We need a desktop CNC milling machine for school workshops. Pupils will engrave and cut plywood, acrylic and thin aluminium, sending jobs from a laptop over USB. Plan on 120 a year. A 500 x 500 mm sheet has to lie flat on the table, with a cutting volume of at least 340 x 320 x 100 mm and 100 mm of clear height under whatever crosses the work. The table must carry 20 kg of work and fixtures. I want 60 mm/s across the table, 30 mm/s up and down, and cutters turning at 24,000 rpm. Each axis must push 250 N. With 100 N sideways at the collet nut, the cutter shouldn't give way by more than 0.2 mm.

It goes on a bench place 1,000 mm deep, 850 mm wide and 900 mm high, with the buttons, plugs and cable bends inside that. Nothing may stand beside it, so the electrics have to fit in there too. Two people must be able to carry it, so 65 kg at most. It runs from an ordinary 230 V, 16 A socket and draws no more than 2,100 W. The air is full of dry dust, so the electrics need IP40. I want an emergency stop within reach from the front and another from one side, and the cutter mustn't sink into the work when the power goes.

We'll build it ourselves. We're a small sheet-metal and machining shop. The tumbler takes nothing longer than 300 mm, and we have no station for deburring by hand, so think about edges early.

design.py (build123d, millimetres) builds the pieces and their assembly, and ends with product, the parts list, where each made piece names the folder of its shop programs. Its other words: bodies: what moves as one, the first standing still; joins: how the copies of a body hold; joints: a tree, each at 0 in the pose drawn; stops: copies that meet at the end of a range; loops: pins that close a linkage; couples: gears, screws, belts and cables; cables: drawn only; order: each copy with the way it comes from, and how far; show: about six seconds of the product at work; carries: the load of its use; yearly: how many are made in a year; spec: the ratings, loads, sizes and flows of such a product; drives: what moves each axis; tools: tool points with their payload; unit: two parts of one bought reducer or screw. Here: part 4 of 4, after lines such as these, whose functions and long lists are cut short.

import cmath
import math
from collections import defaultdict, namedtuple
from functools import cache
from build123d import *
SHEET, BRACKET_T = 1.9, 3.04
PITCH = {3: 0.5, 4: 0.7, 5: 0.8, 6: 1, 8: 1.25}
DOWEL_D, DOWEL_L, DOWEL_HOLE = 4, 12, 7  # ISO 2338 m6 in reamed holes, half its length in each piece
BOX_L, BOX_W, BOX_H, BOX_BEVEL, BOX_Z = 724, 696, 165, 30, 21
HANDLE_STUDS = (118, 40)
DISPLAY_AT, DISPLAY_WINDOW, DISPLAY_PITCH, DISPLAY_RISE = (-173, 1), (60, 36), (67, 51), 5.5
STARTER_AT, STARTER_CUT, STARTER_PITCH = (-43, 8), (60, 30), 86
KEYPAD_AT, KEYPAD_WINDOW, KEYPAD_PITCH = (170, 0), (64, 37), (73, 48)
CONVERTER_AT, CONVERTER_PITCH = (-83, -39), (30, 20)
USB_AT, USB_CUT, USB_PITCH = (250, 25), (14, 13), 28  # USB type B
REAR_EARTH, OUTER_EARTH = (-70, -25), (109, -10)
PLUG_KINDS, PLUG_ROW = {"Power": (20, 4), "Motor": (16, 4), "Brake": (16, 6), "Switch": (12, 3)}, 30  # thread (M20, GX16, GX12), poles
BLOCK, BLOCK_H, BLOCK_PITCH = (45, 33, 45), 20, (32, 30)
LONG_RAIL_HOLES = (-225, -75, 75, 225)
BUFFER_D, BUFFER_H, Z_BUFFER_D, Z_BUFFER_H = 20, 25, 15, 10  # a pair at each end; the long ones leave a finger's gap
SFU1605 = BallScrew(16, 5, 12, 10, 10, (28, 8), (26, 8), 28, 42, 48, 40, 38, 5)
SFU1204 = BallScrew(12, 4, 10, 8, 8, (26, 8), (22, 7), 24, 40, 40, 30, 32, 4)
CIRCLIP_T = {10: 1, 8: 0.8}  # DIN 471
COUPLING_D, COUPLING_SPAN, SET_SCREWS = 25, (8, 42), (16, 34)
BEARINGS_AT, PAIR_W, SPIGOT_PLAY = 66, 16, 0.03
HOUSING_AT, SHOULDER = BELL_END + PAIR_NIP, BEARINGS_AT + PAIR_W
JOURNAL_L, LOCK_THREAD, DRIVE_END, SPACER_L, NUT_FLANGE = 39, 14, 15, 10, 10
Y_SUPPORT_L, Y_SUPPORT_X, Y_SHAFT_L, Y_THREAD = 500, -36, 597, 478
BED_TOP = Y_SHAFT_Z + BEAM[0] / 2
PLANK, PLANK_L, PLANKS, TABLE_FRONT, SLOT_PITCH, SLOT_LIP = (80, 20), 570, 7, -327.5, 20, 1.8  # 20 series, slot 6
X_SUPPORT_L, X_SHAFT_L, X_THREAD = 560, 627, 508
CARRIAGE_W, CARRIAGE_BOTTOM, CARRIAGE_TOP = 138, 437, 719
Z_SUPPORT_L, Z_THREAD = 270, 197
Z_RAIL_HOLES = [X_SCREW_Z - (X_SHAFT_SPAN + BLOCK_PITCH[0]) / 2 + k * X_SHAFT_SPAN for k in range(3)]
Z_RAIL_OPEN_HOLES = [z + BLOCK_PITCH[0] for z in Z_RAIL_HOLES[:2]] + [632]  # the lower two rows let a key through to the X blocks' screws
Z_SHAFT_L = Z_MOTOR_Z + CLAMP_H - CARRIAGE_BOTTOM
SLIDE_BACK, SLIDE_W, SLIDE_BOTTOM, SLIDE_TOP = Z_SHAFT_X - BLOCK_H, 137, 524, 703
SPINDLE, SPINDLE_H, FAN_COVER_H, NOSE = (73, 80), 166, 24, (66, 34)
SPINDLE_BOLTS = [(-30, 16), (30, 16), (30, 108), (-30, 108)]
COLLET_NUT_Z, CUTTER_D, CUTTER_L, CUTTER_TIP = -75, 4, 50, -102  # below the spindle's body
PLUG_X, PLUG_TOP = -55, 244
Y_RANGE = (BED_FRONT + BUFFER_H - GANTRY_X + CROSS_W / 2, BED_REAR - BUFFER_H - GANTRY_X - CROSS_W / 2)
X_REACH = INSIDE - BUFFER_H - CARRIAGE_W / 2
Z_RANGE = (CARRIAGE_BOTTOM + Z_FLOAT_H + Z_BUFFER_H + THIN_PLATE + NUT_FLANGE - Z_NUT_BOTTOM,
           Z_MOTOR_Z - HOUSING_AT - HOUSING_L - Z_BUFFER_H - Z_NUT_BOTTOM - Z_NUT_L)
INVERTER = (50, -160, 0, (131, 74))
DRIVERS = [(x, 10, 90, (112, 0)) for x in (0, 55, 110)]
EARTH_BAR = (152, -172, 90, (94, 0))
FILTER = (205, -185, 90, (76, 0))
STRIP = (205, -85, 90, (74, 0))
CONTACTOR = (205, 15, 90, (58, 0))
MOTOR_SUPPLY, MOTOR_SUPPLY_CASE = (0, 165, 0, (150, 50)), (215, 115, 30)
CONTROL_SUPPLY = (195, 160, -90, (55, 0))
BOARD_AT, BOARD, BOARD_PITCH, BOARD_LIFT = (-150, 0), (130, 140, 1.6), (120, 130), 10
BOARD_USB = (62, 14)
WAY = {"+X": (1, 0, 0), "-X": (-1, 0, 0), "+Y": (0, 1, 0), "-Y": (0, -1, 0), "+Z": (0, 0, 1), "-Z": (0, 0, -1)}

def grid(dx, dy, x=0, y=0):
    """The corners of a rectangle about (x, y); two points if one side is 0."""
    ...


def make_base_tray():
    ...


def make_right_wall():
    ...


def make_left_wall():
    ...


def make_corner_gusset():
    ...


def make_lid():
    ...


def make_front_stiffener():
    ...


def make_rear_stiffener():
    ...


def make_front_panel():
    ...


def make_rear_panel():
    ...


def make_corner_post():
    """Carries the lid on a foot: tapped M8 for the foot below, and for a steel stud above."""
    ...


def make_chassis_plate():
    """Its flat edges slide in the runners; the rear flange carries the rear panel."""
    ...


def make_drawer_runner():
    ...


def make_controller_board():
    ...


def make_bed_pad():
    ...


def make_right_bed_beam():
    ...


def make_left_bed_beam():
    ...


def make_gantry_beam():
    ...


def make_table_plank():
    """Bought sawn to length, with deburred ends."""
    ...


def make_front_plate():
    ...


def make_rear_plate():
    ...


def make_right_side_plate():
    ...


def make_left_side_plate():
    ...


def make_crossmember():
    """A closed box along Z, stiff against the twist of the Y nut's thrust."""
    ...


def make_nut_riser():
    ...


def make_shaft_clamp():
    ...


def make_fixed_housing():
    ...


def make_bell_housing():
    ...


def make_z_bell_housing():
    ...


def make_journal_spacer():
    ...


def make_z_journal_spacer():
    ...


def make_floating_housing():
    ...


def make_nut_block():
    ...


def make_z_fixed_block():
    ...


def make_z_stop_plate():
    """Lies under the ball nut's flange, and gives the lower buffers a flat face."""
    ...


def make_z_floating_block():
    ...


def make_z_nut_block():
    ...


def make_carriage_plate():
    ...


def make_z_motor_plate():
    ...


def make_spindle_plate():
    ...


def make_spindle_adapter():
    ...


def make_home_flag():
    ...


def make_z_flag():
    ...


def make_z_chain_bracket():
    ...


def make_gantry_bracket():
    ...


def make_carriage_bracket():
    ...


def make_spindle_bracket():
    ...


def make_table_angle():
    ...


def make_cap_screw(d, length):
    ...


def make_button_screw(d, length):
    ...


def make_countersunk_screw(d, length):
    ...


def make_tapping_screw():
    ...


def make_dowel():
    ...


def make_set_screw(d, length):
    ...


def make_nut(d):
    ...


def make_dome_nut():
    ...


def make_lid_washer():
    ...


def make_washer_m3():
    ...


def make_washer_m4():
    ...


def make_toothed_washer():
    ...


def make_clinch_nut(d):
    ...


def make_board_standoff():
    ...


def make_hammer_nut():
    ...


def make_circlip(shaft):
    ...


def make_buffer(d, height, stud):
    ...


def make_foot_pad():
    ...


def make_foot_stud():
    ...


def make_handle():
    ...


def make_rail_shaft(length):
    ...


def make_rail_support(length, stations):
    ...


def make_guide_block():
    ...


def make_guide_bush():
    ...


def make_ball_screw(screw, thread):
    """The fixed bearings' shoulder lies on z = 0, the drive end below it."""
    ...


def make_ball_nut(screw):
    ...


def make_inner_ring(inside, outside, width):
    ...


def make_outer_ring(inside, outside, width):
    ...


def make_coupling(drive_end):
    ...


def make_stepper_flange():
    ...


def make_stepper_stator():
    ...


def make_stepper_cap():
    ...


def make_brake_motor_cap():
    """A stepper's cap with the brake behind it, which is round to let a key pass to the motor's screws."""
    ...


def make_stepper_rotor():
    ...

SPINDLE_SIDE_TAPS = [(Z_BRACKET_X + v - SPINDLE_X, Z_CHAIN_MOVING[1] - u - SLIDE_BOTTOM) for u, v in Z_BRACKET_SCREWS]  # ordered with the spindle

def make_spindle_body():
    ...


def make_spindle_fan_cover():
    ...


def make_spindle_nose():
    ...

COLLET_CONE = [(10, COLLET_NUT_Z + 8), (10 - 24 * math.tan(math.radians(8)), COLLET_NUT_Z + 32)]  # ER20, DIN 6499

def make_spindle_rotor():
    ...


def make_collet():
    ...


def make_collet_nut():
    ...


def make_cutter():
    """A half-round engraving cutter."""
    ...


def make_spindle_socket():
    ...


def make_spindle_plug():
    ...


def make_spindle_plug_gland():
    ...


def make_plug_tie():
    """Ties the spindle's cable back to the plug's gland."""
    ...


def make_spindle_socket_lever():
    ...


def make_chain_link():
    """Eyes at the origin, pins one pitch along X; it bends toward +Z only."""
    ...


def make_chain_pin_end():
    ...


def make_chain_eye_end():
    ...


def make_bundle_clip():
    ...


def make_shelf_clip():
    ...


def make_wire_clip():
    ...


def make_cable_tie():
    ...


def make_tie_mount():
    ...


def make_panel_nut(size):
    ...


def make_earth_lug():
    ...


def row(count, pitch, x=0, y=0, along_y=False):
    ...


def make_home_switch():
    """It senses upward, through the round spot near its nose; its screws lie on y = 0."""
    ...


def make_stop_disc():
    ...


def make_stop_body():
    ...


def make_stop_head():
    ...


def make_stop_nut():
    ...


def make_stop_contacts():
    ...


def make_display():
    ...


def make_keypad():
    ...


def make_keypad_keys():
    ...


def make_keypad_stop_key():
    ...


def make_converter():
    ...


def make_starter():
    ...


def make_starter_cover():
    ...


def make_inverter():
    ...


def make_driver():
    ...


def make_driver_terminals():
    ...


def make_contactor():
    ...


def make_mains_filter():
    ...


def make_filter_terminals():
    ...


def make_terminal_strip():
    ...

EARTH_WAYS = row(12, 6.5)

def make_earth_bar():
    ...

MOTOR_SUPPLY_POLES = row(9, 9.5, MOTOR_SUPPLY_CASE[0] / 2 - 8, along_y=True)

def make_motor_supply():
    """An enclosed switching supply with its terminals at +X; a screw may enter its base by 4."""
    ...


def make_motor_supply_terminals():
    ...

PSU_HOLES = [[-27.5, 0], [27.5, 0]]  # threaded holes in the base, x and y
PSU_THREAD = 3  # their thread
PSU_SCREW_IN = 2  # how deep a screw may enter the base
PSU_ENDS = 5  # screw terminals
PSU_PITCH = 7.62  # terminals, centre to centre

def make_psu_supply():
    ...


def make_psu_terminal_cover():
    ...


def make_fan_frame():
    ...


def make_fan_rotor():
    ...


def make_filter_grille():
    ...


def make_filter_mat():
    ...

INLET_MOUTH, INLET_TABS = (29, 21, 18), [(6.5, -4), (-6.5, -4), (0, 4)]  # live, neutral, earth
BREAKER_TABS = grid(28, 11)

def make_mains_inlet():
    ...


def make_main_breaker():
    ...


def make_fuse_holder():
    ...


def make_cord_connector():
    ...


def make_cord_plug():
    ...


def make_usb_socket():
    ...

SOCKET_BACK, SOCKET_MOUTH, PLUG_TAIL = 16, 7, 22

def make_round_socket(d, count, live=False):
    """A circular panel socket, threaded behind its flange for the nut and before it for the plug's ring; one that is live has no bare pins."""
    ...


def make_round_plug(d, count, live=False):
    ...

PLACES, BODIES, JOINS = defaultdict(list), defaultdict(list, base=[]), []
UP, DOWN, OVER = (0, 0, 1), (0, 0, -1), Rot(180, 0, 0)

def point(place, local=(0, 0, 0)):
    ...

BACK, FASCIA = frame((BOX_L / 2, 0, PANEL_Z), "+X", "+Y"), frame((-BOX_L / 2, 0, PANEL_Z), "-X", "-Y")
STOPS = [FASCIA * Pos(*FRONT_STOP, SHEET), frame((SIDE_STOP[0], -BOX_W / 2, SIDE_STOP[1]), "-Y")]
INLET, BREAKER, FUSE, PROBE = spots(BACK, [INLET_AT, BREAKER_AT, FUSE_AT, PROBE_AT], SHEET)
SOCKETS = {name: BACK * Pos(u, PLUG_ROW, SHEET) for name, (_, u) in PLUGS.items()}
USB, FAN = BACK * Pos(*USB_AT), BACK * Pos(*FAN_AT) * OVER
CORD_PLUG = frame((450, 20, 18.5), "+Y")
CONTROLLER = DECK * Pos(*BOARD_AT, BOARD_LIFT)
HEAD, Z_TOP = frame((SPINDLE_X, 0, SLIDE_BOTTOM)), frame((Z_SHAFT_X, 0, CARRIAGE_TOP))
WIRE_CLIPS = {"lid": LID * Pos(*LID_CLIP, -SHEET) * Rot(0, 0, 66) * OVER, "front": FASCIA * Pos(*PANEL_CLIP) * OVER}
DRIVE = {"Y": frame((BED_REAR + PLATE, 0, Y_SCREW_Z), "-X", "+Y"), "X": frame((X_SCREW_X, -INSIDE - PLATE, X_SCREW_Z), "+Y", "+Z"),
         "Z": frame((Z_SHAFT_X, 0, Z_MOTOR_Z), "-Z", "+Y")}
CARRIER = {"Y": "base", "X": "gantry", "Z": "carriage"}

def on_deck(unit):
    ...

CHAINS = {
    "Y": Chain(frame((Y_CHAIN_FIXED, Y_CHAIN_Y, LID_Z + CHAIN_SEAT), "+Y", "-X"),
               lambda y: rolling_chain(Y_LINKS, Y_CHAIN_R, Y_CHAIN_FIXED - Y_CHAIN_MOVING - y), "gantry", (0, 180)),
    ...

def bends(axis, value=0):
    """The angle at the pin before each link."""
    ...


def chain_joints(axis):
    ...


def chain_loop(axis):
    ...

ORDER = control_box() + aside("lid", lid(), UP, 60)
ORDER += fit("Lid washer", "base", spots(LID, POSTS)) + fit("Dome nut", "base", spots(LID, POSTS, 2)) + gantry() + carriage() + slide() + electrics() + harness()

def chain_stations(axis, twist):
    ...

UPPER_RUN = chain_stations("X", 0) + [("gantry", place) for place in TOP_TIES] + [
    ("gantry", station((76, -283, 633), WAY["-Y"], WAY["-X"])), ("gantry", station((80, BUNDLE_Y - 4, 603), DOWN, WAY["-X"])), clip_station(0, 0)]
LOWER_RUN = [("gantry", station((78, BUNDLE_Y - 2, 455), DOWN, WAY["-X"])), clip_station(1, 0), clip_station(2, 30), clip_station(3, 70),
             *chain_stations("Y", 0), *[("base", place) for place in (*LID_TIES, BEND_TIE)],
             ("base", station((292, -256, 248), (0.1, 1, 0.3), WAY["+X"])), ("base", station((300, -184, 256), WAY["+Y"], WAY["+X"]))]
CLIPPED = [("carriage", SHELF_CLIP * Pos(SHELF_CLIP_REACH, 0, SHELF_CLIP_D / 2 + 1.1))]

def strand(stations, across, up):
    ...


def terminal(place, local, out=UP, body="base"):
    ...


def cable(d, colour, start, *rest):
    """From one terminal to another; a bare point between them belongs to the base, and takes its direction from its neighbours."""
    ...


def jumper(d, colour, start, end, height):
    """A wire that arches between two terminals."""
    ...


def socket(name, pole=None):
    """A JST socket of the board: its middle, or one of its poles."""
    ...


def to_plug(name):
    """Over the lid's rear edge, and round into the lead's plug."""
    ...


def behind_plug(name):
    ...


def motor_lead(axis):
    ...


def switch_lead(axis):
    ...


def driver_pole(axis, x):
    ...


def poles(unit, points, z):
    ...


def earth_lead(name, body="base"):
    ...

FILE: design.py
def machine_cables():
    z_chain = strand(chain_stations("Z", 0), 0, -3)
    return [
        cable(7, "black", terminal(HEAD, (PLUG_X, 0, PLUG_TOP), UP, "slide"), ["slide", (-157, -19, 788)], ["slide", (-165, -38, 766), DOWN],
              ["slide", (-165, -38, 712)], ["slide", (-182, -46, 655)], ["slide", (-200, -56, 603), (0, -0.2, -1)], ["slide", (-191, -76, 567)],
              ["slide", (-163, -91, 556), (1, -0.25, 0)], *z_chain, ["carriage", (0, -90, 623), (-0.1, 0.5, -1)], ["carriage", (22, -75, 602), (1, 0.2, 0)],
              ["carriage", (47, -71, 627), (0, 0.2, 1)], ["carriage", (56, -50, 680)], *strand(CLIPPED, 2.3, 2.5), *strand(UPPER_RUN + LOWER_RUN, 0, -3.2),
              (320, -95, 218), *to_plug("spindle")),
        cable(6, "grey", motor_lead("Z"), ["carriage", (38, -10, 764)], ["carriage", (56, -30, 724)], *strand(CLIPPED, -3.6, -1.6),
              *strand(UPPER_RUN + LOWER_RUN, 5.2, 1.5), (322, -66, 228), *to_plug("Z motor")),
        cable(6, "grey", motor_lead("X"), ["gantry", (71, -328, 468)], *strand(LOWER_RUN[1:], -5.2, 1.5), (316, -42, 230), *to_plug("X motor")),
        cable(3.5, "grey", switch_lead("Z"), ["carriage", (-74, 63, 733), (0, -1, 0.5)], ["carriage", (-57, 46, 753)], ["carriage", (-22, 42, 768)], ["carriage", (34, 34, 764)],
              ["carriage", (62, -8, 734)], ["carriage", (73, -22, 707)], *strand(CLIPPED, 4.2, -2.9), *strand(UPPER_RUN + LOWER_RUN, 1.8, 5),
              (318, -14, 238), *to_plug("Z home")),
        cable(3.5, "grey", switch_lead("X"), ["gantry", (84, -266, 499)], ["gantry", (97, -290, 497), WAY["-Y"]], ["gantry", (89, -314, 480)],
              *strand(LOWER_RUN, -1.8, 5), (314, 8, 240), *to_plug("X home")),
        cable(6, "grey", motor_lead("Y"), (312, 84, 236), *to_plug("Y motor")),
        cable(3.5, "grey", switch_lead("Y"), ["base", (225, 196, 253), (0, -1, -0.3)], (222, 166, 232), (238, 144, 221), *to_plug("Y home")),
        cable(2.8, "black", earth_lead("carriage", "carriage"), ["carriage", (28, -24, 696)], ["carriage", (60, -24, 692)], *strand(CLIPPED, 0.9, -5.2),
              *strand(UPPER_RUN + LOWER_RUN, 0, 1.75), (296, -140, 246), (256, -108, 246), earth_lead("carriage link")),
        cable(2.8, "black", earth_lead("gantry", "gantry"), ["gantry", (98, -292, 512)], ["gantry", (93, -307, 488)],
              *strand(LOWER_RUN, -5.2, -3.6), (268, -157, 250), earth_lead("gantry link")),
        cable(2.8, "green", earth_lead("bed"), (268, 112, 252), (356, OUTER_EARTH[0], 200), ["base", (373, OUTER_EARTH[0], 172), DOWN], earth_lead("outer")),
        cable(8, "black", terminal(INLET, (0, 0, 45)), (447, -255, 70), (465, -200, 12), (455, -80, 4), terminal(CORD_PLUG, (0, 0, 0), DOWN)),
    ]


def box_wiring():
    inverter, control = poles(INVERTER, row(7, 10, 48, along_y=True), 73), poles(INVERTER, row(10, 6, -50, along_y=True), 73)
    motor_supply = poles(MOTOR_SUPPLY, MOTOR_SUPPLY_POLES, 18.5)
    control_supply = [terminal(on_deck(CONTROL_SUPPLY), (*p, 16.5), WAY["+X"]) for p in row(PSU_ENDS, PSU_PITCH, 34.5, -3.45, along_y=True)]
    feed, load = poles(CONTACTOR, row(5, 8.6, 0, -22), 44), poles(CONTACTOR, row(5, 8.6, 0, 22), 44)
    strip_in, strip_out = poles(STRIP, row(6, 9.5, 0, -6), 14), poles(STRIP, row(6, 9.5, 0, 6), 14)  # two live poles, one fused, three neutral
    filter_in, filter_out = poles(FILTER, grid(0, 24, -23), 38), poles(FILTER, grid(0, 24, 23), 38)
    inlet, breaker = [terminal(INLET, (*tab, -32), DOWN) for tab in INLET_TABS], [terminal(BREAKER, (*tab, -45), DOWN) for tab in BREAKER_TABS]
    fuse, bar = [terminal(FUSE, (*tab, -37), DOWN) for tab in grid(6, 0)], poles(EARTH_BAR, EARTH_WAYS, 14)
    front, side = [[terminal(stop, (x, y, -45.5), DOWN) for x, y in grid(10, 28)] for stop in STOPS]
    starter = [terminal(FASCIA, (x, y, SHEET - 50), DOWN) for x, y in grid(30, 14, *STARTER_AT)]
    behind = [terminal(FASCIA, (x + dx, y, -depth), DOWN) for (x, y), depth in ((DISPLAY_AT, 14), (CONVERTER_AT, 18), (KEYPAD_AT, 20)) for dx in (-10, 10)]
    wires = [cable(7, "black", behind_plug("spindle"), (250, -90, 142), (128, -144, 144), inverter[4]),
             cable(6, "grey", behind_plug("Z motor"), (220, -6, 140), (138, 32, 144), driver_pole("Z", 31)),
             cable(2.4, "grey", terminal(SOCKETS["Z motor"], (-5, 0, -12), DOWN), (250, -48, 146), (100, -52, 150), (-40, -52, 140), socket("brake")),
             cable(6, "grey", behind_plug("X motor"), (150, 12, 151), (30, 32, 146), driver_pole("X", 31)),
             cable(6, "grey", behind_plug("Y motor"), (200, 84, 144), (84, 52, 146), driver_pole("Y", 31))]
    wires += [cable(3.5, "grey", behind_plug(f"{axis} home"), (290 + 6 * k, 10, 104), (235, -38 + 4 * k, 72), (120, -72 + 4 * k, 62), (-20, -84 + 4 * k, 62),
                    (-135, -84 + 4 * k, 76 + 4 * k), socket(f"{axis} home")) for k, axis in enumerate("ZXY")]
    for k, colour in enumerate(("brown", "blue")):  # live, neutral
        wires += [cable(2.8, colour, inlet[k], (296, -250 - 20 * k, 104), breaker[1 - k]), cable(2.8, colour, breaker[2 + k], (250, -232 - 18 * k, 122), filter_in[k]),
                  cable(2.8, "brown", fuse[k], (240, -150 + 12 * k, 122), strip_out[1 + k]), jumper(2.8, colour, filter_out[k], strip_in[3 * k], 95 + 8 * k),
                  jumper(2.8, colour, strip_in[3 * k + 1], feed[k], 104 + 5 * k), jumper(2.8, colour, strip_in[3 * k + 2], control_supply[4 - k], 120 + 5 * k),
                  jumper(2.8, colour, load[k], inverter[k], 128 + 4 * k), jumper(2.8, colour, load[k], motor_supply[k], 106 + 5 * k)]
    for k, tab in enumerate((0, 3, 1, 2)):  # two contacts each
        wires += [cable(1.6, "red", side[tab], (-240 + 3 * k, -255, 100 + 3 * k), (-222 + 3 * k, -70, 92 + 3 * k), socket("side stop", k)),
                  cable(1.6, "red", starter[tab], (-262, 20 + 3 * k, 104 + 3 * k), socket("start", k)),
                  cable(1.6, "red", front[tab], (-272 + 3 * k, 225, 100 + 3 * k), (-224 + 3 * k, 50, 104 + 3 * k), socket("front stop", k))]
    wires += [cable(1.6, "red", socket("contactor", k), (-130, 80 + 2 * k, 86), (130, 76 + 2 * k, 88), (178 + 8 * k, 48, 116), (feed, load)[k % 2][2 + k // 2]) for k in range(6)]
    wires += [cable(2.8, "green", inlet[2], (280, -250, 88), (185, -205, 98), bar[4]),
              cable(2.8, "green", earth_lead("drawer link"), (-246, -122, 58), (-170, -205, 74), (100, -220, 84), bar[0]),
              cable(2.8, "green", earth_lead("front"), terminal(WIRE_CLIPS["front"], (9, 0, 3.6), WAY["-Y"]), ["base", (-347, -12, 150), (1, -0.3, 0)],
                    (-280, -40, 110), ["base", (-250, -50, 50), DOWN], earth_lead("front link")),
              cable(2.8, "green", earth_lead("lid"), terminal(WIRE_CLIPS["lid"], (9, 0, 3.6), WAY["+Y"]), (-222, -228, 160), ["base", (-250, -174, 52), DOWN], earth_lead("lid link")),
              cable(2.8, "green", earth_lead("rear"), (330, -125, 88), (195, -180, 96), bar[3]),
              cable(2.8, "green", control_supply[1], (170, 88, 100), (160, -92, 100), bar[9]),
              jumper(2.8, "green", terminal(on_deck(FILTER), (-23, 0, 38)), bar[2], 98), jumper(2.8, "green", inverter[2], bar[5], 132),
              cable(2.8, "green", motor_supply[2], (140, 95, 100), (152, -95, 98), bar[10]), cable(2.8, "green", control_supply[2], (165, 85, 94), (156, -92, 92), bar[11])]
    for k, axis in enumerate("XYZ"):
        wires += [jumper(2.4, "black", motor_supply[3 + k], driver_pole(axis, 13), 128 + 2 * k), jumper(2.4, "red", motor_supply[6 + k], driver_pole(axis, 18), 135 + 2 * k),
                  cable(4, "grey", socket(axis), (-110, 25, 125 + 6 * k), (DRIVERS[k][0] - 25, -14 - 6 * k, 140 + 5 * k), driver_pole(axis, -26))]
    for k, colour in enumerate(("red", "black")):  # 24 V
        fan = terminal(FAN, (-40, 10 * k - 5, 2), WAY["-X"])
        converter = terminal(FASCIA * Pos(*CONVERTER_AT), (10, 10 * k - 5, -18), DOWN)
        wires += [cable(1.8, colour, control_supply[k], (150, 98 + 3 * k, 78), (-165, 92 + 3 * k, 78), socket("supply", k)),
                  cable(1.4, colour, fan, (335, 115, 98 + 3 * k), (240, 92, 72 + 2 * k), (-155, 84, 74 + 2 * k), socket("fan", k)),
                  cable(1.6, colour, socket("converter", k), (-232, 48 + 3 * k, 80), (-290, 68 + 3 * k, 72), converter)]
    return wires + [cable(3, "black", behind[2], (-315, 125, 88), behind[1]), cable(4, "grey", behind[0], (-296, 160, 110), (-230, -12, 88), socket("display")),
                    cable(4, "grey", behind[4], (-250, -160, 112), (-30, -172, 135), control[2]), jumper(4, "grey", socket("inverter"), control[7], 128),
                    cable(4.5, "black", terminal(USB, (0, 0, -30), DOWN), (260, 240, 112), (0, 150, 104), (-42, 55, 72), terminal(CONTROLLER, (*BOARD_USB, 6), WAY["+X"])),
                    cable(3, "black", terminal(PROBE, (2, 0, -16), DOWN), (290, 245, 80), (-110, 235, 84), (-140, -10, 104), socket("probe"))]


# ---------------------------------------------------------------- the show


def pose(x, y, z, spin):
    """The axes' values, and the bend that they give each link of the chains."""
    move = {"X": x, "Y": y, "Z": z, "spindle": spin}
    for axis in CHAINS:
        move |= {f"{axis} link {k + 1}": round(now - drawn, 3) for k, (now, drawn) in enumerate(zip(bends(axis, move[axis]), bends(axis)))}
    return move


def engraving(radius=105, depth=BED_TOP + PLANK[1] + 0.5 - SLIDE_BOTTOM - CUTTER_TIP, legs=(25, 70)):
    ramp = [(k + 1) / legs[0] for k in range(legs[0])]
    path = [(radius * f, 0, depth * f, 0.13) for f in ramp]
    path += [(radius * math.cos(a), -radius * math.sin(a), depth, 0.072) for a in (math.pi * (k + 1) / legs[1] for k in range(legs[1]))]
    path += [(-radius * (1 - f), 0, depth * (1 - f), 0.13) for f in ramp]
    return [{"move": pose(round(x, 2), round(y, 2), round(z, 2), 90 * (k + 1)), "seconds": seconds, "steady": True} for k, (x, y, z, seconds) in enumerate(path)]


def copies(piece, shape):
    return [place * shape for place in PLACES[piece]]


if __name__ == "__main__":
    assembly = Compound(children=[
        *copies("Base tray", make_base_tray()),  # Base tray
        *copies("Right wall", make_right_wall()),  # Right wall
        *copies("Left wall", make_left_wall()),  # Left wall
        *copies("Corner gusset", make_corner_gusset()),  # Corner gusset
        *copies("Clinch nut M4", make_clinch_nut(4)),  # Clinch nut M4
        *copies("Drawer runner", make_drawer_runner()),  # Drawer runner
        *copies("Tapping screw", make_tapping_screw()),  # Tapping screw
        *copies("Corner post", make_corner_post()),  # Corner post
        *copies("Foot pad", make_foot_pad()),  # Foot pad
        *copies("Foot stud", make_foot_stud()),  # Foot stud
        *copies("Lid stud", make_set_screw(8, 30)),  # Lid stud
        *copies("Handle", make_handle()),  # Handle
        *copies("Washer M4", make_washer_m4()),  # Washer M4
        *copies("Stop body", make_stop_body()),  # Stop body
        *copies("Stop disc", make_stop_disc()),  # Stop disc
        *copies("Stop head", make_stop_head()),  # Stop head
        *copies("Stop nut", make_stop_nut()),  # Stop nut
        *copies("Stop contacts", make_stop_contacts()),  # Stop contacts
        *copies("Button screw M4x10", make_button_screw(4, 10)),  # Button screw M4x10
        *copies("Button screw M4x12", make_button_screw(4, 12)),  # Button screw M4x12
        *copies("Earth lug", make_earth_lug()),  # Earth lug
        *copies("Toothed washer", make_toothed_washer()),  # Toothed washer
        *copies("Nut M4", make_nut(4)),  # Nut M4
        *copies("Chassis plate", make_chassis_plate()),  # Chassis plate
        *copies("Motor supply", make_motor_supply()),  # Motor supply
        *copies("Motor supply terminals", make_motor_supply_terminals()),  # Motor supply terminals
        *copies("Button screw M4x6", make_button_screw(4, 6)),  # Button screw M4x6
        *copies("Control supply", make_psu_supply()),  # Control supply
        *copies("Control supply cover", make_psu_terminal_cover()),  # Control supply cover
        *copies("Washer M3", make_washer_m3()),  # Washer M3
        *copies("Button screw M3x4", make_button_screw(3, 4)),  # Button screw M3x4
        *copies("Stepper driver", make_driver()),  # Stepper driver
        *copies("Driver terminals", make_driver_terminals()),  # Driver terminals
        *copies("Inverter", make_inverter()),  # Inverter
        *copies("Contactor", make_contactor()),  # Contactor
        *copies("Terminal strip", make_terminal_strip()),  # Terminal strip
        *copies("Earth bar", make_earth_bar()),  # Earth bar
        *copies("Mains filter", make_mains_filter()),  # Mains filter
        *copies("Filter terminals", make_filter_terminals()),  # Filter terminals
        *copies("Button screw M4x8", make_button_screw(4, 8)),  # Button screw M4x8
        *copies("Board standoff", make_board_standoff()),  # Board standoff
        *copies("Controller board", make_controller_board()),  # Controller board
        *copies("Button screw M3x6", make_button_screw(3, 6)),  # Button screw M3x6
        *copies("Front panel", make_front_panel()),  # Front panel
        *copies("Display", make_display()),  # Display
        *copies("Display converter", make_converter()),  # Display converter
        *copies("Button screw M3x8", make_button_screw(3, 8)),  # Button screw M3x8
        *copies("Keypad", make_keypad()),  # Keypad
        *copies("Keypad keys", make_keypad_keys()),  # Keypad keys
        *copies("Keypad stop key", make_keypad_stop_key()),  # Keypad stop key
        *copies("Start switch", make_starter()),  # Start switch
        *copies("Start switch cover", make_starter_cover()),  # Start switch cover
        *copies("Wire clip", make_wire_clip()),  # Wire clip
        *copies("Rear panel", make_rear_panel()),  # Rear panel
        *copies("Fan frame", make_fan_frame()),  # Fan frame
        *copies("Fan rotor", make_fan_rotor()),  # Fan rotor
        *copies("Filter grille", make_filter_grille()),  # Filter grille
        *copies("Filter mat", make_filter_mat()),  # Filter mat
        *copies("Button screw M4x16", make_button_screw(4, 16)),  # Button screw M4x16
        *copies("Mains inlet", make_mains_inlet()),  # Mains inlet
        *copies("USB socket", make_usb_socket()),  # USB socket
        *copies("Nut M3", make_nut(3)),  # Nut M3
        *copies("Main breaker", make_main_breaker()),  # Main breaker
        *copies("Fuse holder", make_fuse_holder()),  # Fuse holder
        *copies("Probe socket", make_round_socket(12, 2)),  # Probe socket
        *copies("Power socket", make_round_socket(*PLUG_KINDS["Power"], live=True)),  # Power socket
        *copies("Motor socket", make_round_socket(*PLUG_KINDS["Motor"])),  # Motor socket
        *copies("Brake socket", make_round_socket(*PLUG_KINDS["Brake"])),  # Brake socket
        *copies("Switch socket", make_round_socket(*PLUG_KINDS["Switch"])),  # Switch socket
        *copies("Panel nut M12", make_panel_nut(12)),  # Panel nut M12
        *copies("Panel nut M16", make_panel_nut(16)),  # Panel nut M16
        *copies("Panel nut M20", make_panel_nut(20)),  # Panel nut M20
        *copies("Lid", make_lid()),  # Lid
        *copies("Front stiffener", make_front_stiffener()),  # Front stiffener
        *copies("Rear stiffener", make_rear_stiffener()),  # Rear stiffener
        *copies("Clinch nut M3", make_clinch_nut(3)),  # Clinch nut M3
        *copies("Bed pad", make_bed_pad()),  # Bed pad
        *copies("Rear plate", make_rear_plate()),  # Rear plate
        *copies("Buffer", make_buffer(BUFFER_D, BUFFER_H, 6)),  # Buffer
        *copies("Right bed beam", make_right_bed_beam()),  # Right bed beam
        *copies("Dowel", make_dowel()),  # Dowel
        *copies("Y rail support", make_rail_support(Y_SUPPORT_L, LONG_RAIL_HOLES)),  # Y rail support
        *copies("Y rail shaft", make_rail_shaft(Y_SHAFT_L)),  # Y rail shaft
        *copies("Cap screw M5x12", make_cap_screw(5, 12)),  # Cap screw M5x12
        *copies("Guide block", make_guide_block()),  # Guide block
        *copies("Guide bush", make_guide_bush()),  # Guide bush
        *copies("Left bed beam", make_left_bed_beam()),  # Left bed beam
        *copies("Button screw M5x20", make_button_screw(5, 20)),  # Button screw M5x20
        *copies("Home switch", make_home_switch()),  # Home switch
        *copies("Cap screw M3x12", make_cap_screw(3, 12)),  # Cap screw M3x12
        *copies("Fixed housing", make_fixed_housing()),  # Fixed housing
        *copies("Bell housing", make_bell_housing()),  # Bell housing
        *copies("Bearing 7001 outer ring", make_outer_ring(SFU1605.journal, *SFU1605.fixed)),  # Bearing 7001 outer ring
        *copies("Bearing 7001 inner ring", make_inner_ring(SFU1605.journal, *SFU1605.fixed)),  # Bearing 7001 inner ring
        *copies("Y ball screw", make_ball_screw(SFU1605, Y_THREAD)),  # Y ball screw
        *copies("Y ball nut", make_ball_nut(SFU1605)),  # Y ball nut
        *copies("Journal spacer", make_journal_spacer()),  # Journal spacer
        *copies("Lock nut M12", make_nut(12)),  # Lock nut M12
        *copies("Coupling", make_coupling(SFU1605.drive)),  # Coupling
        *copies("Set screw", make_set_screw(4, 8)),  # Set screw
        *copies("Nut block", make_nut_block()),  # Nut block
        *copies("Cap screw M5x20", make_cap_screw(5, 20)),  # Cap screw M5x20
        *copies("Bearing 6000 outer ring", make_outer_ring(SFU1605.tail, *SFU1605.floating)),  # Bearing 6000 outer ring
        *copies("Bearing 6000 inner ring", make_inner_ring(SFU1605.tail, *SFU1605.floating)),  # Bearing 6000 inner ring
        *copies("Circlip 10", make_circlip(10)),  # Circlip 10
        *copies("Front plate", make_front_plate()),  # Front plate
        *copies("Floating housing", make_floating_housing()),  # Floating housing
        *copies("Cap screw M4x16", make_cap_screw(4, 16)),  # Cap screw M4x16
        *copies("Shaft clamp", make_shaft_clamp()),  # Shaft clamp
        *copies("Cap screw M5x16", make_cap_screw(5, 16)),  # Cap screw M5x16
        *copies("Cap screw M4x20", make_cap_screw(4, 20)),  # Cap screw M4x20
        *copies("Stepper flange", make_stepper_flange()),  # Stepper flange
        *copies("Stepper stator", make_stepper_stator()),  # Stepper stator
        *copies("Stepper cap", make_stepper_cap()),  # Stepper cap
        *copies("Stepper rotor", make_stepper_rotor()),  # Stepper rotor
        *copies("Brake motor flange", make_stepper_flange()),  # Brake motor flange
        *copies("Brake motor stator", make_stepper_stator()),  # Brake motor stator
        *copies("Brake motor cap", make_brake_motor_cap()),  # Brake motor cap
        *copies("Brake motor rotor", make_stepper_rotor()),  # Brake motor rotor
        *copies("Table plank", make_table_plank()),  # Table plank
        *copies("Table angle", make_table_angle()),  # Table angle
        *copies("Hammer nut", make_hammer_nut()),  # Hammer nut
        *copies("Cap screw M5x8", make_cap_screw(5, 8)),  # Cap screw M5x8
        *copies("Cap screw M5x60", make_cap_screw(5, 60)),  # Cap screw M5x60
        *copies("Crossmember", make_crossmember()),  # Crossmember
        *copies("Home flag", make_home_flag()),  # Home flag
        *copies("Nut riser", make_nut_riser()),  # Nut riser
        *copies("Cap screw M5x25", make_cap_screw(5, 25)),  # Cap screw M5x25
        *copies("Lid washer", make_lid_washer()),  # Lid washer
        *copies("Dome nut", make_dome_nut()),  # Dome nut
        *copies("Right side plate", make_right_side_plate()),  # Right side plate
        *copies("Gantry beam", make_gantry_beam()),  # Gantry beam
        *copies("X rail support", make_rail_support(X_SUPPORT_L, LONG_RAIL_HOLES)),  # X rail support
        *copies("X rail shaft", make_rail_shaft(X_SHAFT_L)),  # X rail shaft
        *copies("X ball screw", make_ball_screw(SFU1605, X_THREAD)),  # X ball screw
        *copies("X ball nut", make_ball_nut(SFU1605)),  # X ball nut
        *copies("Left side plate", make_left_side_plate()),  # Left side plate
        *copies("Carriage plate", make_carriage_plate()),  # Carriage plate
        *copies("Cap screw M5x50", make_cap_screw(5, 50)),  # Cap screw M5x50
        *copies("Z rail support", make_rail_support(Z_SUPPORT_L, [z - CARRIAGE_BOTTOM - Z_SUPPORT_L / 2 for z in Z_RAIL_HOLES + Z_RAIL_OPEN_HOLES])),  # Z rail support
        *copies("Z rail shaft", make_rail_shaft(Z_SHAFT_L)),  # Z rail shaft
        *copies("Spindle plate", make_spindle_plate()),  # Spindle plate
        *copies("Z fixed block", make_z_fixed_block()),  # Z fixed block
        *copies("Z bell housing", make_z_bell_housing()),  # Z bell housing
        *copies("Cap screw M4x30", make_cap_screw(4, 30)),  # Cap screw M4x30
        *copies("Bearing 7000 outer ring", make_outer_ring(SFU1204.journal, *SFU1204.fixed)),  # Bearing 7000 outer ring
        *copies("Bearing 7000 inner ring", make_inner_ring(SFU1204.journal, *SFU1204.fixed)),  # Bearing 7000 inner ring
        *copies("Z buffer", make_buffer(Z_BUFFER_D, Z_BUFFER_H, 4)),  # Z buffer
        *copies("Z ball screw", make_ball_screw(SFU1204, Z_THREAD)),  # Z ball screw
        *copies("Z ball nut", make_ball_nut(SFU1204)),  # Z ball nut
        *copies("Z journal spacer", make_z_journal_spacer()),  # Z journal spacer
        *copies("Lock nut M10", make_nut(10)),  # Lock nut M10
        *copies("Z coupling", make_coupling(SFU1204.drive)),  # Z coupling
        *copies("Z nut block", make_z_nut_block()),  # Z nut block
        *copies("Z stop plate", make_z_stop_plate()),  # Z stop plate
        *copies("Countersunk screw M4x25", make_countersunk_screw(4, 25)),  # Countersunk screw M4x25
        *copies("Bearing 608 outer ring", make_outer_ring(SFU1204.tail, *SFU1204.floating)),  # Bearing 608 outer ring
        *copies("Bearing 608 inner ring", make_inner_ring(SFU1204.tail, *SFU1204.floating)),  # Bearing 608 inner ring
        *copies("Circlip 8", make_circlip(8)),  # Circlip 8
        *copies("Spindle body", make_spindle_body()),  # Spindle body
        *copies("Spindle fan cover", make_spindle_fan_cover()),  # Spindle fan cover
        *copies("Spindle nose", make_spindle_nose()),  # Spindle nose
        *copies("Spindle socket", make_spindle_socket()),  # Spindle socket
        *copies("Spindle socket lever", make_spindle_socket_lever()),  # Spindle socket lever
        *copies("Spindle rotor", make_spindle_rotor()),  # Spindle rotor
        *copies("Spindle adapter", make_spindle_adapter()),  # Spindle adapter
        *copies("Countersunk screw M6x16", make_countersunk_screw(6, 16)),  # Countersunk screw M6x16
        *copies("Button screw M6x16", make_button_screw(6, 16)),  # Button screw M6x16
        *copies("Z flag", make_z_flag()),  # Z flag
        *copies("Spindle bracket", make_spindle_bracket()),  # Spindle bracket
        *copies("Z floating block", make_z_floating_block()),  # Z floating block
        *copies("Z motor plate", make_z_motor_plate()),  # Z motor plate
        *copies("Collet", make_collet()),  # Collet
        *copies("Collet nut", make_collet_nut()),  # Collet nut
        *copies("Cutter", make_cutter()),  # Cutter
        *copies("Chain pin end", make_chain_pin_end()),  # Chain pin end
        *copies("Gantry bracket", make_gantry_bracket()),  # Gantry bracket
        *copies("Chain eye end", make_chain_eye_end()),  # Chain eye end
        *copies("Chain link", make_chain_link()),  # Chain link
        *copies("Carriage bracket", make_carriage_bracket()),  # Carriage bracket
        *copies("Z chain bracket", make_z_chain_bracket()),  # Z chain bracket
        *copies("Shelf clip", make_shelf_clip()),  # Shelf clip
        *copies("Bundle clip", make_bundle_clip()),  # Bundle clip
        *copies("Cap screw M5x10", make_cap_screw(5, 10)),  # Cap screw M5x10
        *copies("Tie mount", make_tie_mount()),  # Tie mount
        *copies("Cable tie", make_cable_tie()),  # Cable tie
        *copies("Spindle plug", make_spindle_plug()),  # Spindle plug
        *copies("Spindle plug gland", make_spindle_plug_gland()),  # Spindle plug gland
        *copies("Plug tie", make_plug_tie()),  # Plug tie
        *copies("Power plug", make_round_plug(*PLUG_KINDS["Power"], live=True)),  # Power plug
        *copies("Motor plug", make_round_plug(*PLUG_KINDS["Motor"])),  # Motor plug
        *copies("Brake plug", make_round_plug(*PLUG_KINDS["Brake"])),  # Brake plug
        *copies("Switch plug", make_round_plug(*PLUG_KINDS["Switch"])),  # Switch plug
        *copies("Cord connector", make_cord_connector()),  # Cord connector
        *copies("Cord plug", make_cord_plug()),  # Cord plug
    ])

# ---------------------------------------------------------------- the product

SHEET_ALLOY, PLATE_ALLOY, PROFILE_ALLOY = "aluminium 5052-H32", "aluminium 6061-T6", "aluminium 6063-T6"
STEEL, TURNED_STEEL, ACETAL = "steel DC01", "stainless steel 303", "acetal (POM)"
POWDER, BLACK = "#28292b paint", "#1d1b1d paint"


def made(material, finish, *names):
    return {name: {"folder": name.lower().replace(" ", "_"), "material": material, "finish": finish} for name in names}


def bought(name, material, finish, grams, threads=()):
    return {"bought": name, "material": material, "finish": finish, "grams": grams, **({"threads": list(threads)} if threads else {})}


def thread(male, d, start, end, pitch=None):
    return {"male": male, "d": d, "pitch": pitch or PITCH[d], "from": list(start), "to": list(end)}


def tapped(d, points, z0, z1):
    return [thread(False, d, (x, y, z0), (x, y, z1)) for x, y in points]


def axial(male, d, z0, z1, pitch=None):
    return [thread(male, d, (0, 0, z0), (0, 0, z1), pitch)]


def axis_pieces(axis, screw, length, support, shaft):
    unit, rail = f"ball screw and nut {screw.d} x {screw.lead}, thread {length} long, C7, ends machined", f"supported rail SBR16, shaft {shaft:g} long"
    return {
        f"{axis} ball screw": bought(unit, "bearing steel", "bright steel", round(screw.d**2 * (length + 35) * 0.0056),
                                     axial(True, screw.d, 0, length, screw.lead) + axial(True, screw.journal, -JOURNAL_L, LOCK_THREAD - JOURNAL_L, 1)),
        f"{axis} ball nut": bought(unit, "bearing steel", "grey steel", 190 if screw.d == 16 else 137, axial(False, screw.d, -NUT_FLANGE, screw.nut_l - NUT_FLANGE, screw.lead)),
        f"{axis} rail shaft": bought(rail, "hardened shaft steel", "chrome", round(1.58 * shaft)),
        f"{axis} rail support": bought(rail, "aluminium", "aluminium", round(0.94 * support)),
    }


def connector_pieces(kind):
    d, (name, socket_grams, plug_grams) = PLUG_KINDS[kind][0], CONNECTORS[kind]
    return {f"{kind} socket": bought(f"panel socket, {name}", "zinc", "nickel", socket_grams, axial(True, d, 0, -12, 1) + axial(True, d, 2, SOCKET_MOUTH, 1)),
            f"{kind} plug": bought(f"cable plug, {name}", "zinc", "nickel", plug_grams, axial(False, d, 2.5, SOCKET_MOUTH + 1, 1))}


STEPPER = "NEMA stepper motor 23, 56 x 56, D shaft 8, 1.2 N m, 2.8 A, with plug"
BRAKE_STEPPER = "NEMA stepper motor 23, 56 x 100, D shaft 8, 1.2 N m, 2.8 A, with plug and spring-closed brake 24 V 8 W, 1 N m"
SPINDLE_UNIT = "air-cooled spindle motor 80 x 73, 220 V 1.5 kW 400 Hz, 24000 rpm, ER20"
STOP_UNIT = "emergency stop button 22 mm, 40 mm low head, twist release, 2 NC, with yellow disc"
CHAIN_UNIT, BLOCK_UNIT = "drag chain 15 x 20, pitch 20, with end brackets", "open linear ball bearing block SBR16UU"
KEYPAD_UNIT, STARTER_UNIT = "remote keypad of the inverter", "start and stop push-button switch, 1 NO and 1 NC, with dust cover"
DRIVER_UNIT, FAN_UNIT = "stepper driver DM542, 20 to 50 V, 4.2 A", "axial fan 80 x 80 x 25, 24 V 2.4 W"
CORD_UNIT, PLUG_UNIT = "mains cord CEE 7/7 plug to C19, 3 x 1.5 mm2, 16 A", "connector plug Han 3A, 3 poles and earth, with gland"
FOOT_UNIT = "swivel machine foot, base 38 with non-slip sole, with hexagon bolt M8 x 20"
MOTOR_SUPPLY_UNIT, CONTROL_SUPPLY_UNIT = "enclosed power supply 36 V 350 W, 9.7 A, 215 x 115 x 30", "enclosed power supply 24 V 25 W, 1.1 A, 78 x 51 x 28"
FILTER_UNIT, GRILLE_UNIT = "mains filter 250 V 16 A", "filter grille 80 with G3 dust mat"
CONNECTORS = {"Power": ("circular power connector M20, 3 poles and leading earth, 400 V 16 A, screened", 20, 38),  # name, grams of socket and plug
              "Motor": ("circular connector GX16, 4 poles", 13, 23), "Brake": ("circular connector GX16, 6 poles", 13, 23), "Switch": ("circular connector GX12, 3 poles", 7, 12)}
STANDARDS = {"Cap screw": "ISO4762", "Button screw": "ISO7380", "Countersunk screw": "ISO10642", "Nut": "ISO4032", "Washer": "ISO7089", "Clinch nut": "CLINCH"}

PIECES = {
    **made(SHEET_ALLOY, POWDER, "Base tray", "Right wall", "Left wall", "Corner gusset", "Lid", "Front stiffener", "Rear stiffener", "Front panel", "Rear panel"),
    **made(SHEET_ALLOY, "aluminium", "Chassis plate"),
    **made(STEEL, BLACK, "Home flag", "Z flag", "Gantry bracket", "Carriage bracket", "Z chain bracket", "Spindle bracket", "Table angle"),
    **made(PLATE_ALLOY, BLACK, "Front plate", "Rear plate", "Right side plate", "Left side plate", "Carriage plate", "Z motor plate", "Spindle plate",
           "Spindle adapter", "Bell housing", "Z bell housing", "Fixed housing", "Floating housing", "Z fixed block", "Z floating block"),
    **made(PLATE_ALLOY, "aluminium", "Shaft clamp", "Nut block", "Z nut block", "Z stop plate", "Nut riser", "Corner post"),
    **made(PROFILE_ALLOY, BLACK, "Right bed beam", "Left bed beam", "Gantry beam", "Crossmember"),
    **made(PROFILE_ALLOY, "aluminium", "Table plank"),
    **made(TURNED_STEEL, "stainless steel", "Journal spacer", "Z journal spacer"),
    **made(ACETAL, "black plastic", "Bed pad", "Drawer runner"),
    **made("FR4", "green", "Controller board"),
    **{name: {"bought": f"{STANDARDS[name.rpartition(' ')[0]]} {name.rpartition(' ')[2]}", "finish": "zinc steel"} for name in PLACES if name.rpartition(" M")[0] in STANDARDS},
    "Set screw": {"bought": "ISO4026 M4x8"},
    "Lid stud": {"bought": "ISO4026 M8x30"},
    "Button screw M6x16": {"bought": "ISO7380 M6x16", "finish": "blackened steel"},
    "Tapping screw": {"bought": "TAPPING 3.5x13", "finish": "zinc steel"},

    "Dowel": {"bought": f"ISO2338 {DOWEL_D}x{DOWEL_L}"},
    "Dome nut": {"bought": "DIN1587 M8", "finish": "chrome"},
    **{f"Lock nut M{d}": {"bought": f"ISO4035 M{d}x1"} for d in (10, 12)},
    **{f"Bearing {size} {part} ring": {"bought": f"BEARING {size}"} for size in (608, 6000) for part in ("inner", "outer")},
    **{f"Bearing {size} {part} ring": bought(f"angular contact ball bearing {size} AC, sealed, paired back to back", "bearing steel", "ground steel", grams)
       for size in (7000, 7001) for part, grams in (("inner", 6), ("outer", 14))},
    **{f"Circlip {d}": {**bought(f"shaft circlip DIN 471 {d} x {t}", "spring steel", "blackened steel", 0.4), "flexible": True} for d, t in CIRCLIP_T.items()},
    "Toothed washer": bought("toothed lock washer DIN 6797 A 4.3", "spring steel", "zinc steel", 0.11),
    "Lid washer": bought("large washer ISO7093 M8, 24 x 2", "steel", "zinc steel", 6),
    "Board standoff": bought("hexagon standoff M3 x 10, male-female", "brass", "brass", 2.2, axial(True, 3, 0, -6) + axial(False, 3, BOARD_LIFT, BOARD_LIFT - 6)),
    "Hammer nut": bought("hammer nut for profile 20, slot 6, M5, steel", "mild steel", "zinc steel", 1, axial(False, 5, 1.3, -3.1)),
    "Buffer": bought(f"rubber buffer {BUFFER_D} x {BUFFER_H}, 70 Shore A, with M6 stud", "rubber", "black rubber", 15, axial(True, 6, 0, -6)),
    "Z buffer": bought(f"rubber buffer {Z_BUFFER_D} x {Z_BUFFER_H}, 70 Shore A, with M4 stud", "rubber", "black rubber", 4.5, axial(True, 4, 0, -6)),
    "Foot pad": bought(FOOT_UNIT, "PA6", "black plastic", 8),
    "Foot stud": bought(FOOT_UNIT, "steel", "zinc steel", 22, axial(True, 8, BOX_Z, BOX_Z + 20)),
    "Handle": bought("recessed carrying handle 135 x 70 for 1000 N, with four moulded-in M4 studs", "PA6-GF30", "#222325 plastic", 75,
                     [thread(True, 4, (x, y, 0), (x, y, -8)) for x, y in grid(*HANDLE_STUDS)]),
    **axis_pieces("Y", SFU1605, Y_THREAD, Y_SUPPORT_L, Y_SHAFT_L),
    **axis_pieces("X", SFU1605, X_THREAD, X_SUPPORT_L, X_SHAFT_L),
    **axis_pieces("Z", SFU1204, Z_THREAD, Z_SUPPORT_L, Z_SHAFT_L),
    "Guide block": bought(BLOCK_UNIT, "aluminium", "aluminium", 100, [thread(False, 5, (x, BLOCK_H, z), (x, BLOCK_H - 12, z)) for x, z in grid(*BLOCK_PITCH)]),
    "Guide bush": bought(BLOCK_UNIT, "bearing steel", "black plastic", 50),
    **{name: bought(f"flexible beam coupling 25 x 34, bores 8 and {d}", "aluminium", "aluminium", 35,
                    [thread(False, 4, (0, COUPLING_D / 2, z), (0, 5, z)) for z in SET_SCREWS]) for name, d in (("Coupling", 10), ("Z coupling", 8))},
    "Stepper flange": bought(STEPPER, "die-cast aluminium", "aluminium", 45),
    "Stepper stator": bought(STEPPER, "laminated steel", "black paint", 420),
    "Stepper cap": bought(STEPPER, "die-cast aluminium", "aluminium", 60),
    "Stepper rotor": bought(STEPPER, "steel", "ground steel", 175),
    "Brake motor flange": bought(BRAKE_STEPPER, "die-cast aluminium", "aluminium", 45),
    "Brake motor stator": bought(BRAKE_STEPPER, "laminated steel", "black paint", 420),
    "Brake motor cap": bought(BRAKE_STEPPER, "die-cast aluminium", "aluminium", 460),
    "Brake motor rotor": bought(BRAKE_STEPPER, "steel", "ground steel", 175),
    "Spindle body": bought(SPINDLE_UNIT, "aluminium", "aluminium", 2400,
                           [thread(False, 6, (SPINDLE[0] / 2, y, z), (SPINDLE[0] / 2 - 13, y, z)) for y, z in SPINDLE_BOLTS]
                           + [thread(False, 4, (x, -SPINDLE[1] / 2, z), (x, 8 - SPINDLE[1] / 2, z)) for x, z in SPINDLE_SIDE_TAPS]),
    "Spindle fan cover": bought(SPINDLE_UNIT, "PA6", "black plastic", 60),
    "Spindle nose": bought(SPINDLE_UNIT, "steel", "stainless steel", 500),
    "Spindle socket": bought(SPINDLE_UNIT, "die-cast aluminium", "light grey paint", 60),
    "Spindle socket lever": bought(SPINDLE_UNIT, "steel", "zinc steel", 7),
    "Spindle rotor": bought(SPINDLE_UNIT, "steel", "ground steel", 900, axial(True, 25, COLLET_CONE[0][1], COLLET_NUT_Z + 25, 1.5)),
    "Spindle plug": bought(PLUG_UNIT, "PA6", "light grey plastic", 40),
    "Spindle plug gland": bought(PLUG_UNIT, "PA6", "white plastic", 8),
    "Collet": bought(f"spring collet ER20, {CUTTER_D} mm", "spring steel", "ground steel", 45),
    "Collet nut": bought("collet nut ER20 A, M25 x 1.5", "steel", "blackened steel", 70, axial(False, 25, COLLET_NUT_Z + 4, COLLET_NUT_Z + 23, 1.5)),
    "Cutter": bought(f"HSS engraving cutter {CUTTER_D} x {CUTTER_L}, 30 degrees", "tool steel", "ground steel", 4.3),
    **{name: bought(CHAIN_UNIT, "PA6", "#1e1e20 plastic", 4.3) for name in ("Chain link", "Chain pin end", "Chain eye end")},
    "Bundle clip": bought("lined P-clip 18 mm, band 12 wide, M5", "steel", "zinc steel", 8),
    "Shelf clip": bought("lined P-clip 14 mm, band 12 wide, M4", "steel", "zinc steel", 6),
    "Wire clip": bought("nylon P-clip 5 mm, M4", "PA6", "white plastic", 0.4),
    "Cable tie": bought("cable tie 3.6 x 140, nylon", "PA6", "black plastic", 0.4),
    "Plug tie": bought("cable tie 3.6 x 200, nylon", "PA6", "black plastic", 0.7),
    "Tie mount": bought("self-adhesive tie mount 20 x 20 with cable tie", "PA6", "black plastic", 1.1),
    "Earth lug": bought("crimp ring terminal M4, earth", "copper", "tin", 1),
    "Home switch": bought("inductive proximity sensor 48 x 20 x 10, top sensing, 24 V, NPN, NC, 5 mm", "PBT", "black plastic", 25),
    "Stop body": bought(STOP_UNIT, "PA6", "black plastic", 14, axial(True, 22, -10, 0, 1.5)),
    "Stop disc": bought(STOP_UNIT, "PA6", "#e3c81c plastic", 6),
    "Stop head": bought(STOP_UNIT, "PA6", "#cf3038 plastic", 14),
    "Stop nut": bought(STOP_UNIT, "PA6", "grey plastic", 4, axial(False, 22, -SHEET - 6, -SHEET, 1.5)),
    "Stop contacts": bought(STOP_UNIT, "PA6", "grey plastic", 28),
    "Display": bought("graphic OLED display module 128 x 64, 5 V, I2C at 3.3 V", "PC", "#0c0c10 plastic", 45, tapped(3, grid(*DISPLAY_PITCH, 0, DISPLAY_RISE), 0, -10)),
    "Display converter": bought("DC-DC converter module 24 V to 5 V 1 A", "ABS", "black plastic", 15, tapped(3, grid(*CONVERTER_PITCH), 0, -10)),
    "Keypad": bought(KEYPAD_UNIT, "ABS", "dark grey plastic", 50, tapped(4, grid(*KEYPAD_PITCH), 0, -10)),
    "Keypad keys": bought(KEYPAD_UNIT, "PC", "#9fb0bd plastic", 1),
    "Keypad stop key": bought(KEYPAD_UNIT, "PC", "red plastic", 0.2),
    "Start switch": bought(STARTER_UNIT, "PA6", "black plastic", 90),
    "Start switch cover": bought(STARTER_UNIT, "PVC", "#9a9ca3 plastic", 8),
    "Inverter": bought("frequency inverter 230 V 1.5 kW, 7 A, 0 to 400 Hz", "ABS", "dark grey plastic", 950),
    "Stepper driver": bought(DRIVER_UNIT, "aluminium", "black paint", 210),
    "Driver terminals": bought(DRIVER_UNIT, "PA6", "green plastic", 20),
    "Contactor": bought("mini contactor 4 poles 20 A AC-1 with protective separation, coil 24 V DC 3 W", "PA6", "light grey plastic", 180),
    "Mains filter": bought(FILTER_UNIT, "steel", "tin", 160),
    "Filter terminals": bought(FILTER_UNIT, "PA6", "black plastic", 10),
    "Terminal strip": bought("barrier terminal strip, 6 poles with bridges, 450 V 24 A", "PA6", "black plastic", 35),
    "Earth bar": bought("earth terminal bar, 12 ways, on two feet", "brass", "brass", 65),
    "Motor supply": bought(MOTOR_SUPPLY_UNIT, "aluminium", "aluminium", 735, tapped(4, grid(*MOTOR_SUPPLY[3]), 0, 4)),
    "Motor supply terminals": bought(MOTOR_SUPPLY_UNIT, "PA6", "black plastic", 25),
    "Control supply": bought(CONTROL_SUPPLY_UNIT, "aluminium", "aluminium", 170, tapped(PSU_THREAD, PSU_HOLES, 0, PSU_SCREW_IN)),
    "Control supply cover": bought(CONTROL_SUPPLY_UNIT, "PC", "clear", 1),
    "Fan frame": bought(FAN_UNIT, "PBT", "black plastic", 44),
    "Fan rotor": bought(FAN_UNIT, "PBT", "dark grey plastic", 30),
    "Filter grille": bought(GRILLE_UNIT, "ABS", "black plastic", 16),
    "Filter mat": bought(GRILLE_UNIT, "foam", "dark grey plastic", 1),
    "Mains inlet": bought("IEC appliance inlet C20, 16 A, screwed, 6.3 mm tabs", "PA6", "black plastic", 22),
    "Main breaker": bought("rocker switch with thermal circuit breaker, 2 poles, 240 V 16 A, snap-in", "PA6", "black plastic", 32),
    "Fuse holder": bought("panel fuse holder with fuse 5 x 20, T 2 A 250 V", "PBT", "black plastic", 7, axial(True, 12, 0, -10, 1)),
    "Cord connector": bought(CORD_UNIT, "PVC", "black plastic", 25),
    "Cord plug": bought(CORD_UNIT, "PVC", "black plastic", 45),
    "USB socket": bought("panel USB B socket with lead", "PVC", "black plastic", 15, tapped(3, grid(USB_PITCH, 0), 0, -7)),
    "Probe socket": bought("circular socket GX12, 2 poles", "zinc", "nickel", 8, axial(True, 12, 0, -12, 1)),
    **{name: piece for kind in PLUG_KINDS for name, piece in connector_pieces(kind).items()},
    **{f"Panel nut M{d}": bought(f"hex lock nut M{d}x1", "brass", "nickel", d / 5, axial(False, d, -SHEET, -SHEET - 3.5, 1)) for d, _ in PLUG_KINDS.values()},
}

AXES = {"Y": ("gantry", WAY["+X"], Y_RANGE, SFU1605, 66), "X": ("carriage", WAY["-Y"], (-X_REACH, X_REACH), SFU1605, 66), "Z": ("slide", UP, Z_RANGE, SFU1204, 34)}
HOLDING_TORQUE, EFFICIENCY = 1200, 0.9  # N mm


def thrust(screw, share):
    return round(share * HOLDING_TORQUE * 2 * math.pi * EFFICIENCY / screw.lead)


product = {
    "name": "Desktop CNC milling machine",
    "yearly": 120,
    "pieces": PIECES,
    "bodies": dict(BODIES),
    "joins": JOINS,
    "joints": [
        *[{"name": axis, "type": "slide", "on": CARRIER[axis], "moves": body, "at": point(PLACES[f"{axis} ball nut"][0]), "axis": way, "range": travel}
          for axis, (body, way, travel, _, _) in AXES.items()],
        *[{"name": f"{axis} screw", "type": "hinge", "on": CARRIER[axis], "moves": f"{axis} screw", "at": point(DRIVE[axis], (0, 0, SHOULDER - PAIR_W / 2)), "axis": way}
          for axis, (_, way, _, _, _) in AXES.items()],
        {"name": "spindle", "type": "hinge", "on": "slide", "moves": "rotor", "at": point(HEAD), "axis": DOWN},
        *[joint for axis in CHAINS for joint in chain_joints(axis)],
    ],
    "loops": [chain_loop(axis) for axis in CHAINS],
    "couples": [{"follows": f"{axis} screw", "drive": axis, "ratio": -360 / screw.lead, "between": [f"{axis} ball screw-1", f"{axis} ball nut-1"], "unit": True}
                for axis, (_, _, _, screw, _) in AXES.items()],
    "stops": [
        {"joint": "Y", "at": Y_RANGE[1], "between": ["Crossmember-1", "Buffer-1"]},
        {"joint": "Y", "at": Y_RANGE[0], "between": ["Crossmember-1", "Buffer-3"]},
        {"joint": "X", "at": X_REACH, "between": ["Carriage plate-1", "Buffer-5"]},
        {"joint": "X", "at": -X_REACH, "between": ["Carriage plate-1", "Buffer-7"]},
        {"joint": "Z", "at": Z_RANGE[1], "between": ["Z fixed block-1", "Z buffer-3"]},
        {"joint": "Z", "at": Z_RANGE[0], "between": ["Z stop plate-1", "Z buffer-1"]},
    ],
    "drives": [
        *[{"joint": axis, "by": [f"{kind} stator-{k}", f"{kind} rotor-{k}"], "rated": thrust(screw, 1 / 3), "peak": thrust(screw, 1), "speed": speed, "brake": axis == "Z"}
          for (axis, (_, _, _, screw, speed)), (kind, k) in zip(AXES.items(), (("Stepper", 1), ("Stepper", 2), ("Brake motor", 1)))],
        {"joint": "spindle", "by": ["Spindle body-1", "Spindle rotor-1"], "rated": 0.5, "peak": 0.9, "speed": 24000 * 6, "brake": False},
    ],
    "tools": [{"on": "Cutter-1", "at": point(HEAD, (0, 0, CUTTER_TIP)), "payload_kg": 0.2}],
    "carries": [{"on": [f"Table plank-{k}" for k in (3, 4, 5)], "newtons": 200}],
    # 230 V 16 A, 1.5 mm2: inlet, two-pole breaker, filter, terminal strip; from there through the contactor to the 36 V supply and the inverter.
    # 230 V 2 A, behind the fuse in the live core: the 24 V supply. Its wires are 1.5 mm2 too, so the breaker covers them with the plug either way round.
    # 36 V 9.7 A, motor supply: three drivers of 4.2 A, each by a GX16 plug and a four-core 0.75 mm2 cable to its 2.8 A stepper (X and Z through the chains).
    # The Z motor's plug and cable differ: six cores of 0.34 mm2, two of them for its brake. The brake's 24 V come from the contactor coil's line, so every
    # stop closes it; the board lets it open 1 s after start, when the motor holds.
    # 3 x 220 V 7 A, inverter, set to draw 1,600 W at most: the spindle, by the power plug and a screened cable with earth through all three chains; its keypad by a patch lead.
    # 24 V 1.1 A, control supply, 0 V earthed: controller board, fan, display converter, stop circuit, three home switches (GX12 plugs) and the probe.
    # Stop circuit, 24 V behind its own fuse on the board: side stop, front stop, stop button, start button, contactor coil, 0 V. Pole 3 bridges the
    # start button, so after a stop or a power cut the drives stay dead until start is pressed; an earth fault shorts the coil and drops the contactor.
    # The controller hears of every stop: the emergency stops' second contacts and the contactor's pole 4 each raise an alarm, which ends the job
    # and takes the run command off; if the inverter's "running" relay opens while the spindle is commanded, the feed is held.
    # 5 V 0.5 A, the board's regulator: the controller module and the buffer for the step, direction, run and speed lines.
    # Earth: inlet straight to the bar; from there a wire each to the inverter (and on to the spindle), filter, both supplies, rear panel and tray.
    # Lid and front panel are linked to the tray, the bed to the rear panel, gantry and carriage to the bed; one lug on each stud.
    # All that runs in the chains is high-flex cable rated for a moving radius of 4 diameters; the tightest place, in the Z chain, gives 4.7.
    "cables": machine_cables() + box_wiring(),
    "order": ORDER,
    "show": engraving(),
    "spec": {
        "grams": 56000,
        "volts": 230, "watts": 2100, "ip": 40,
        "loads": [{"on": "Collet nut-1", "newtons": 100, "way": [0, 1, 0]}, *[{"joint": axis, "newtons": 250} for axis in AXES]],
    },
}
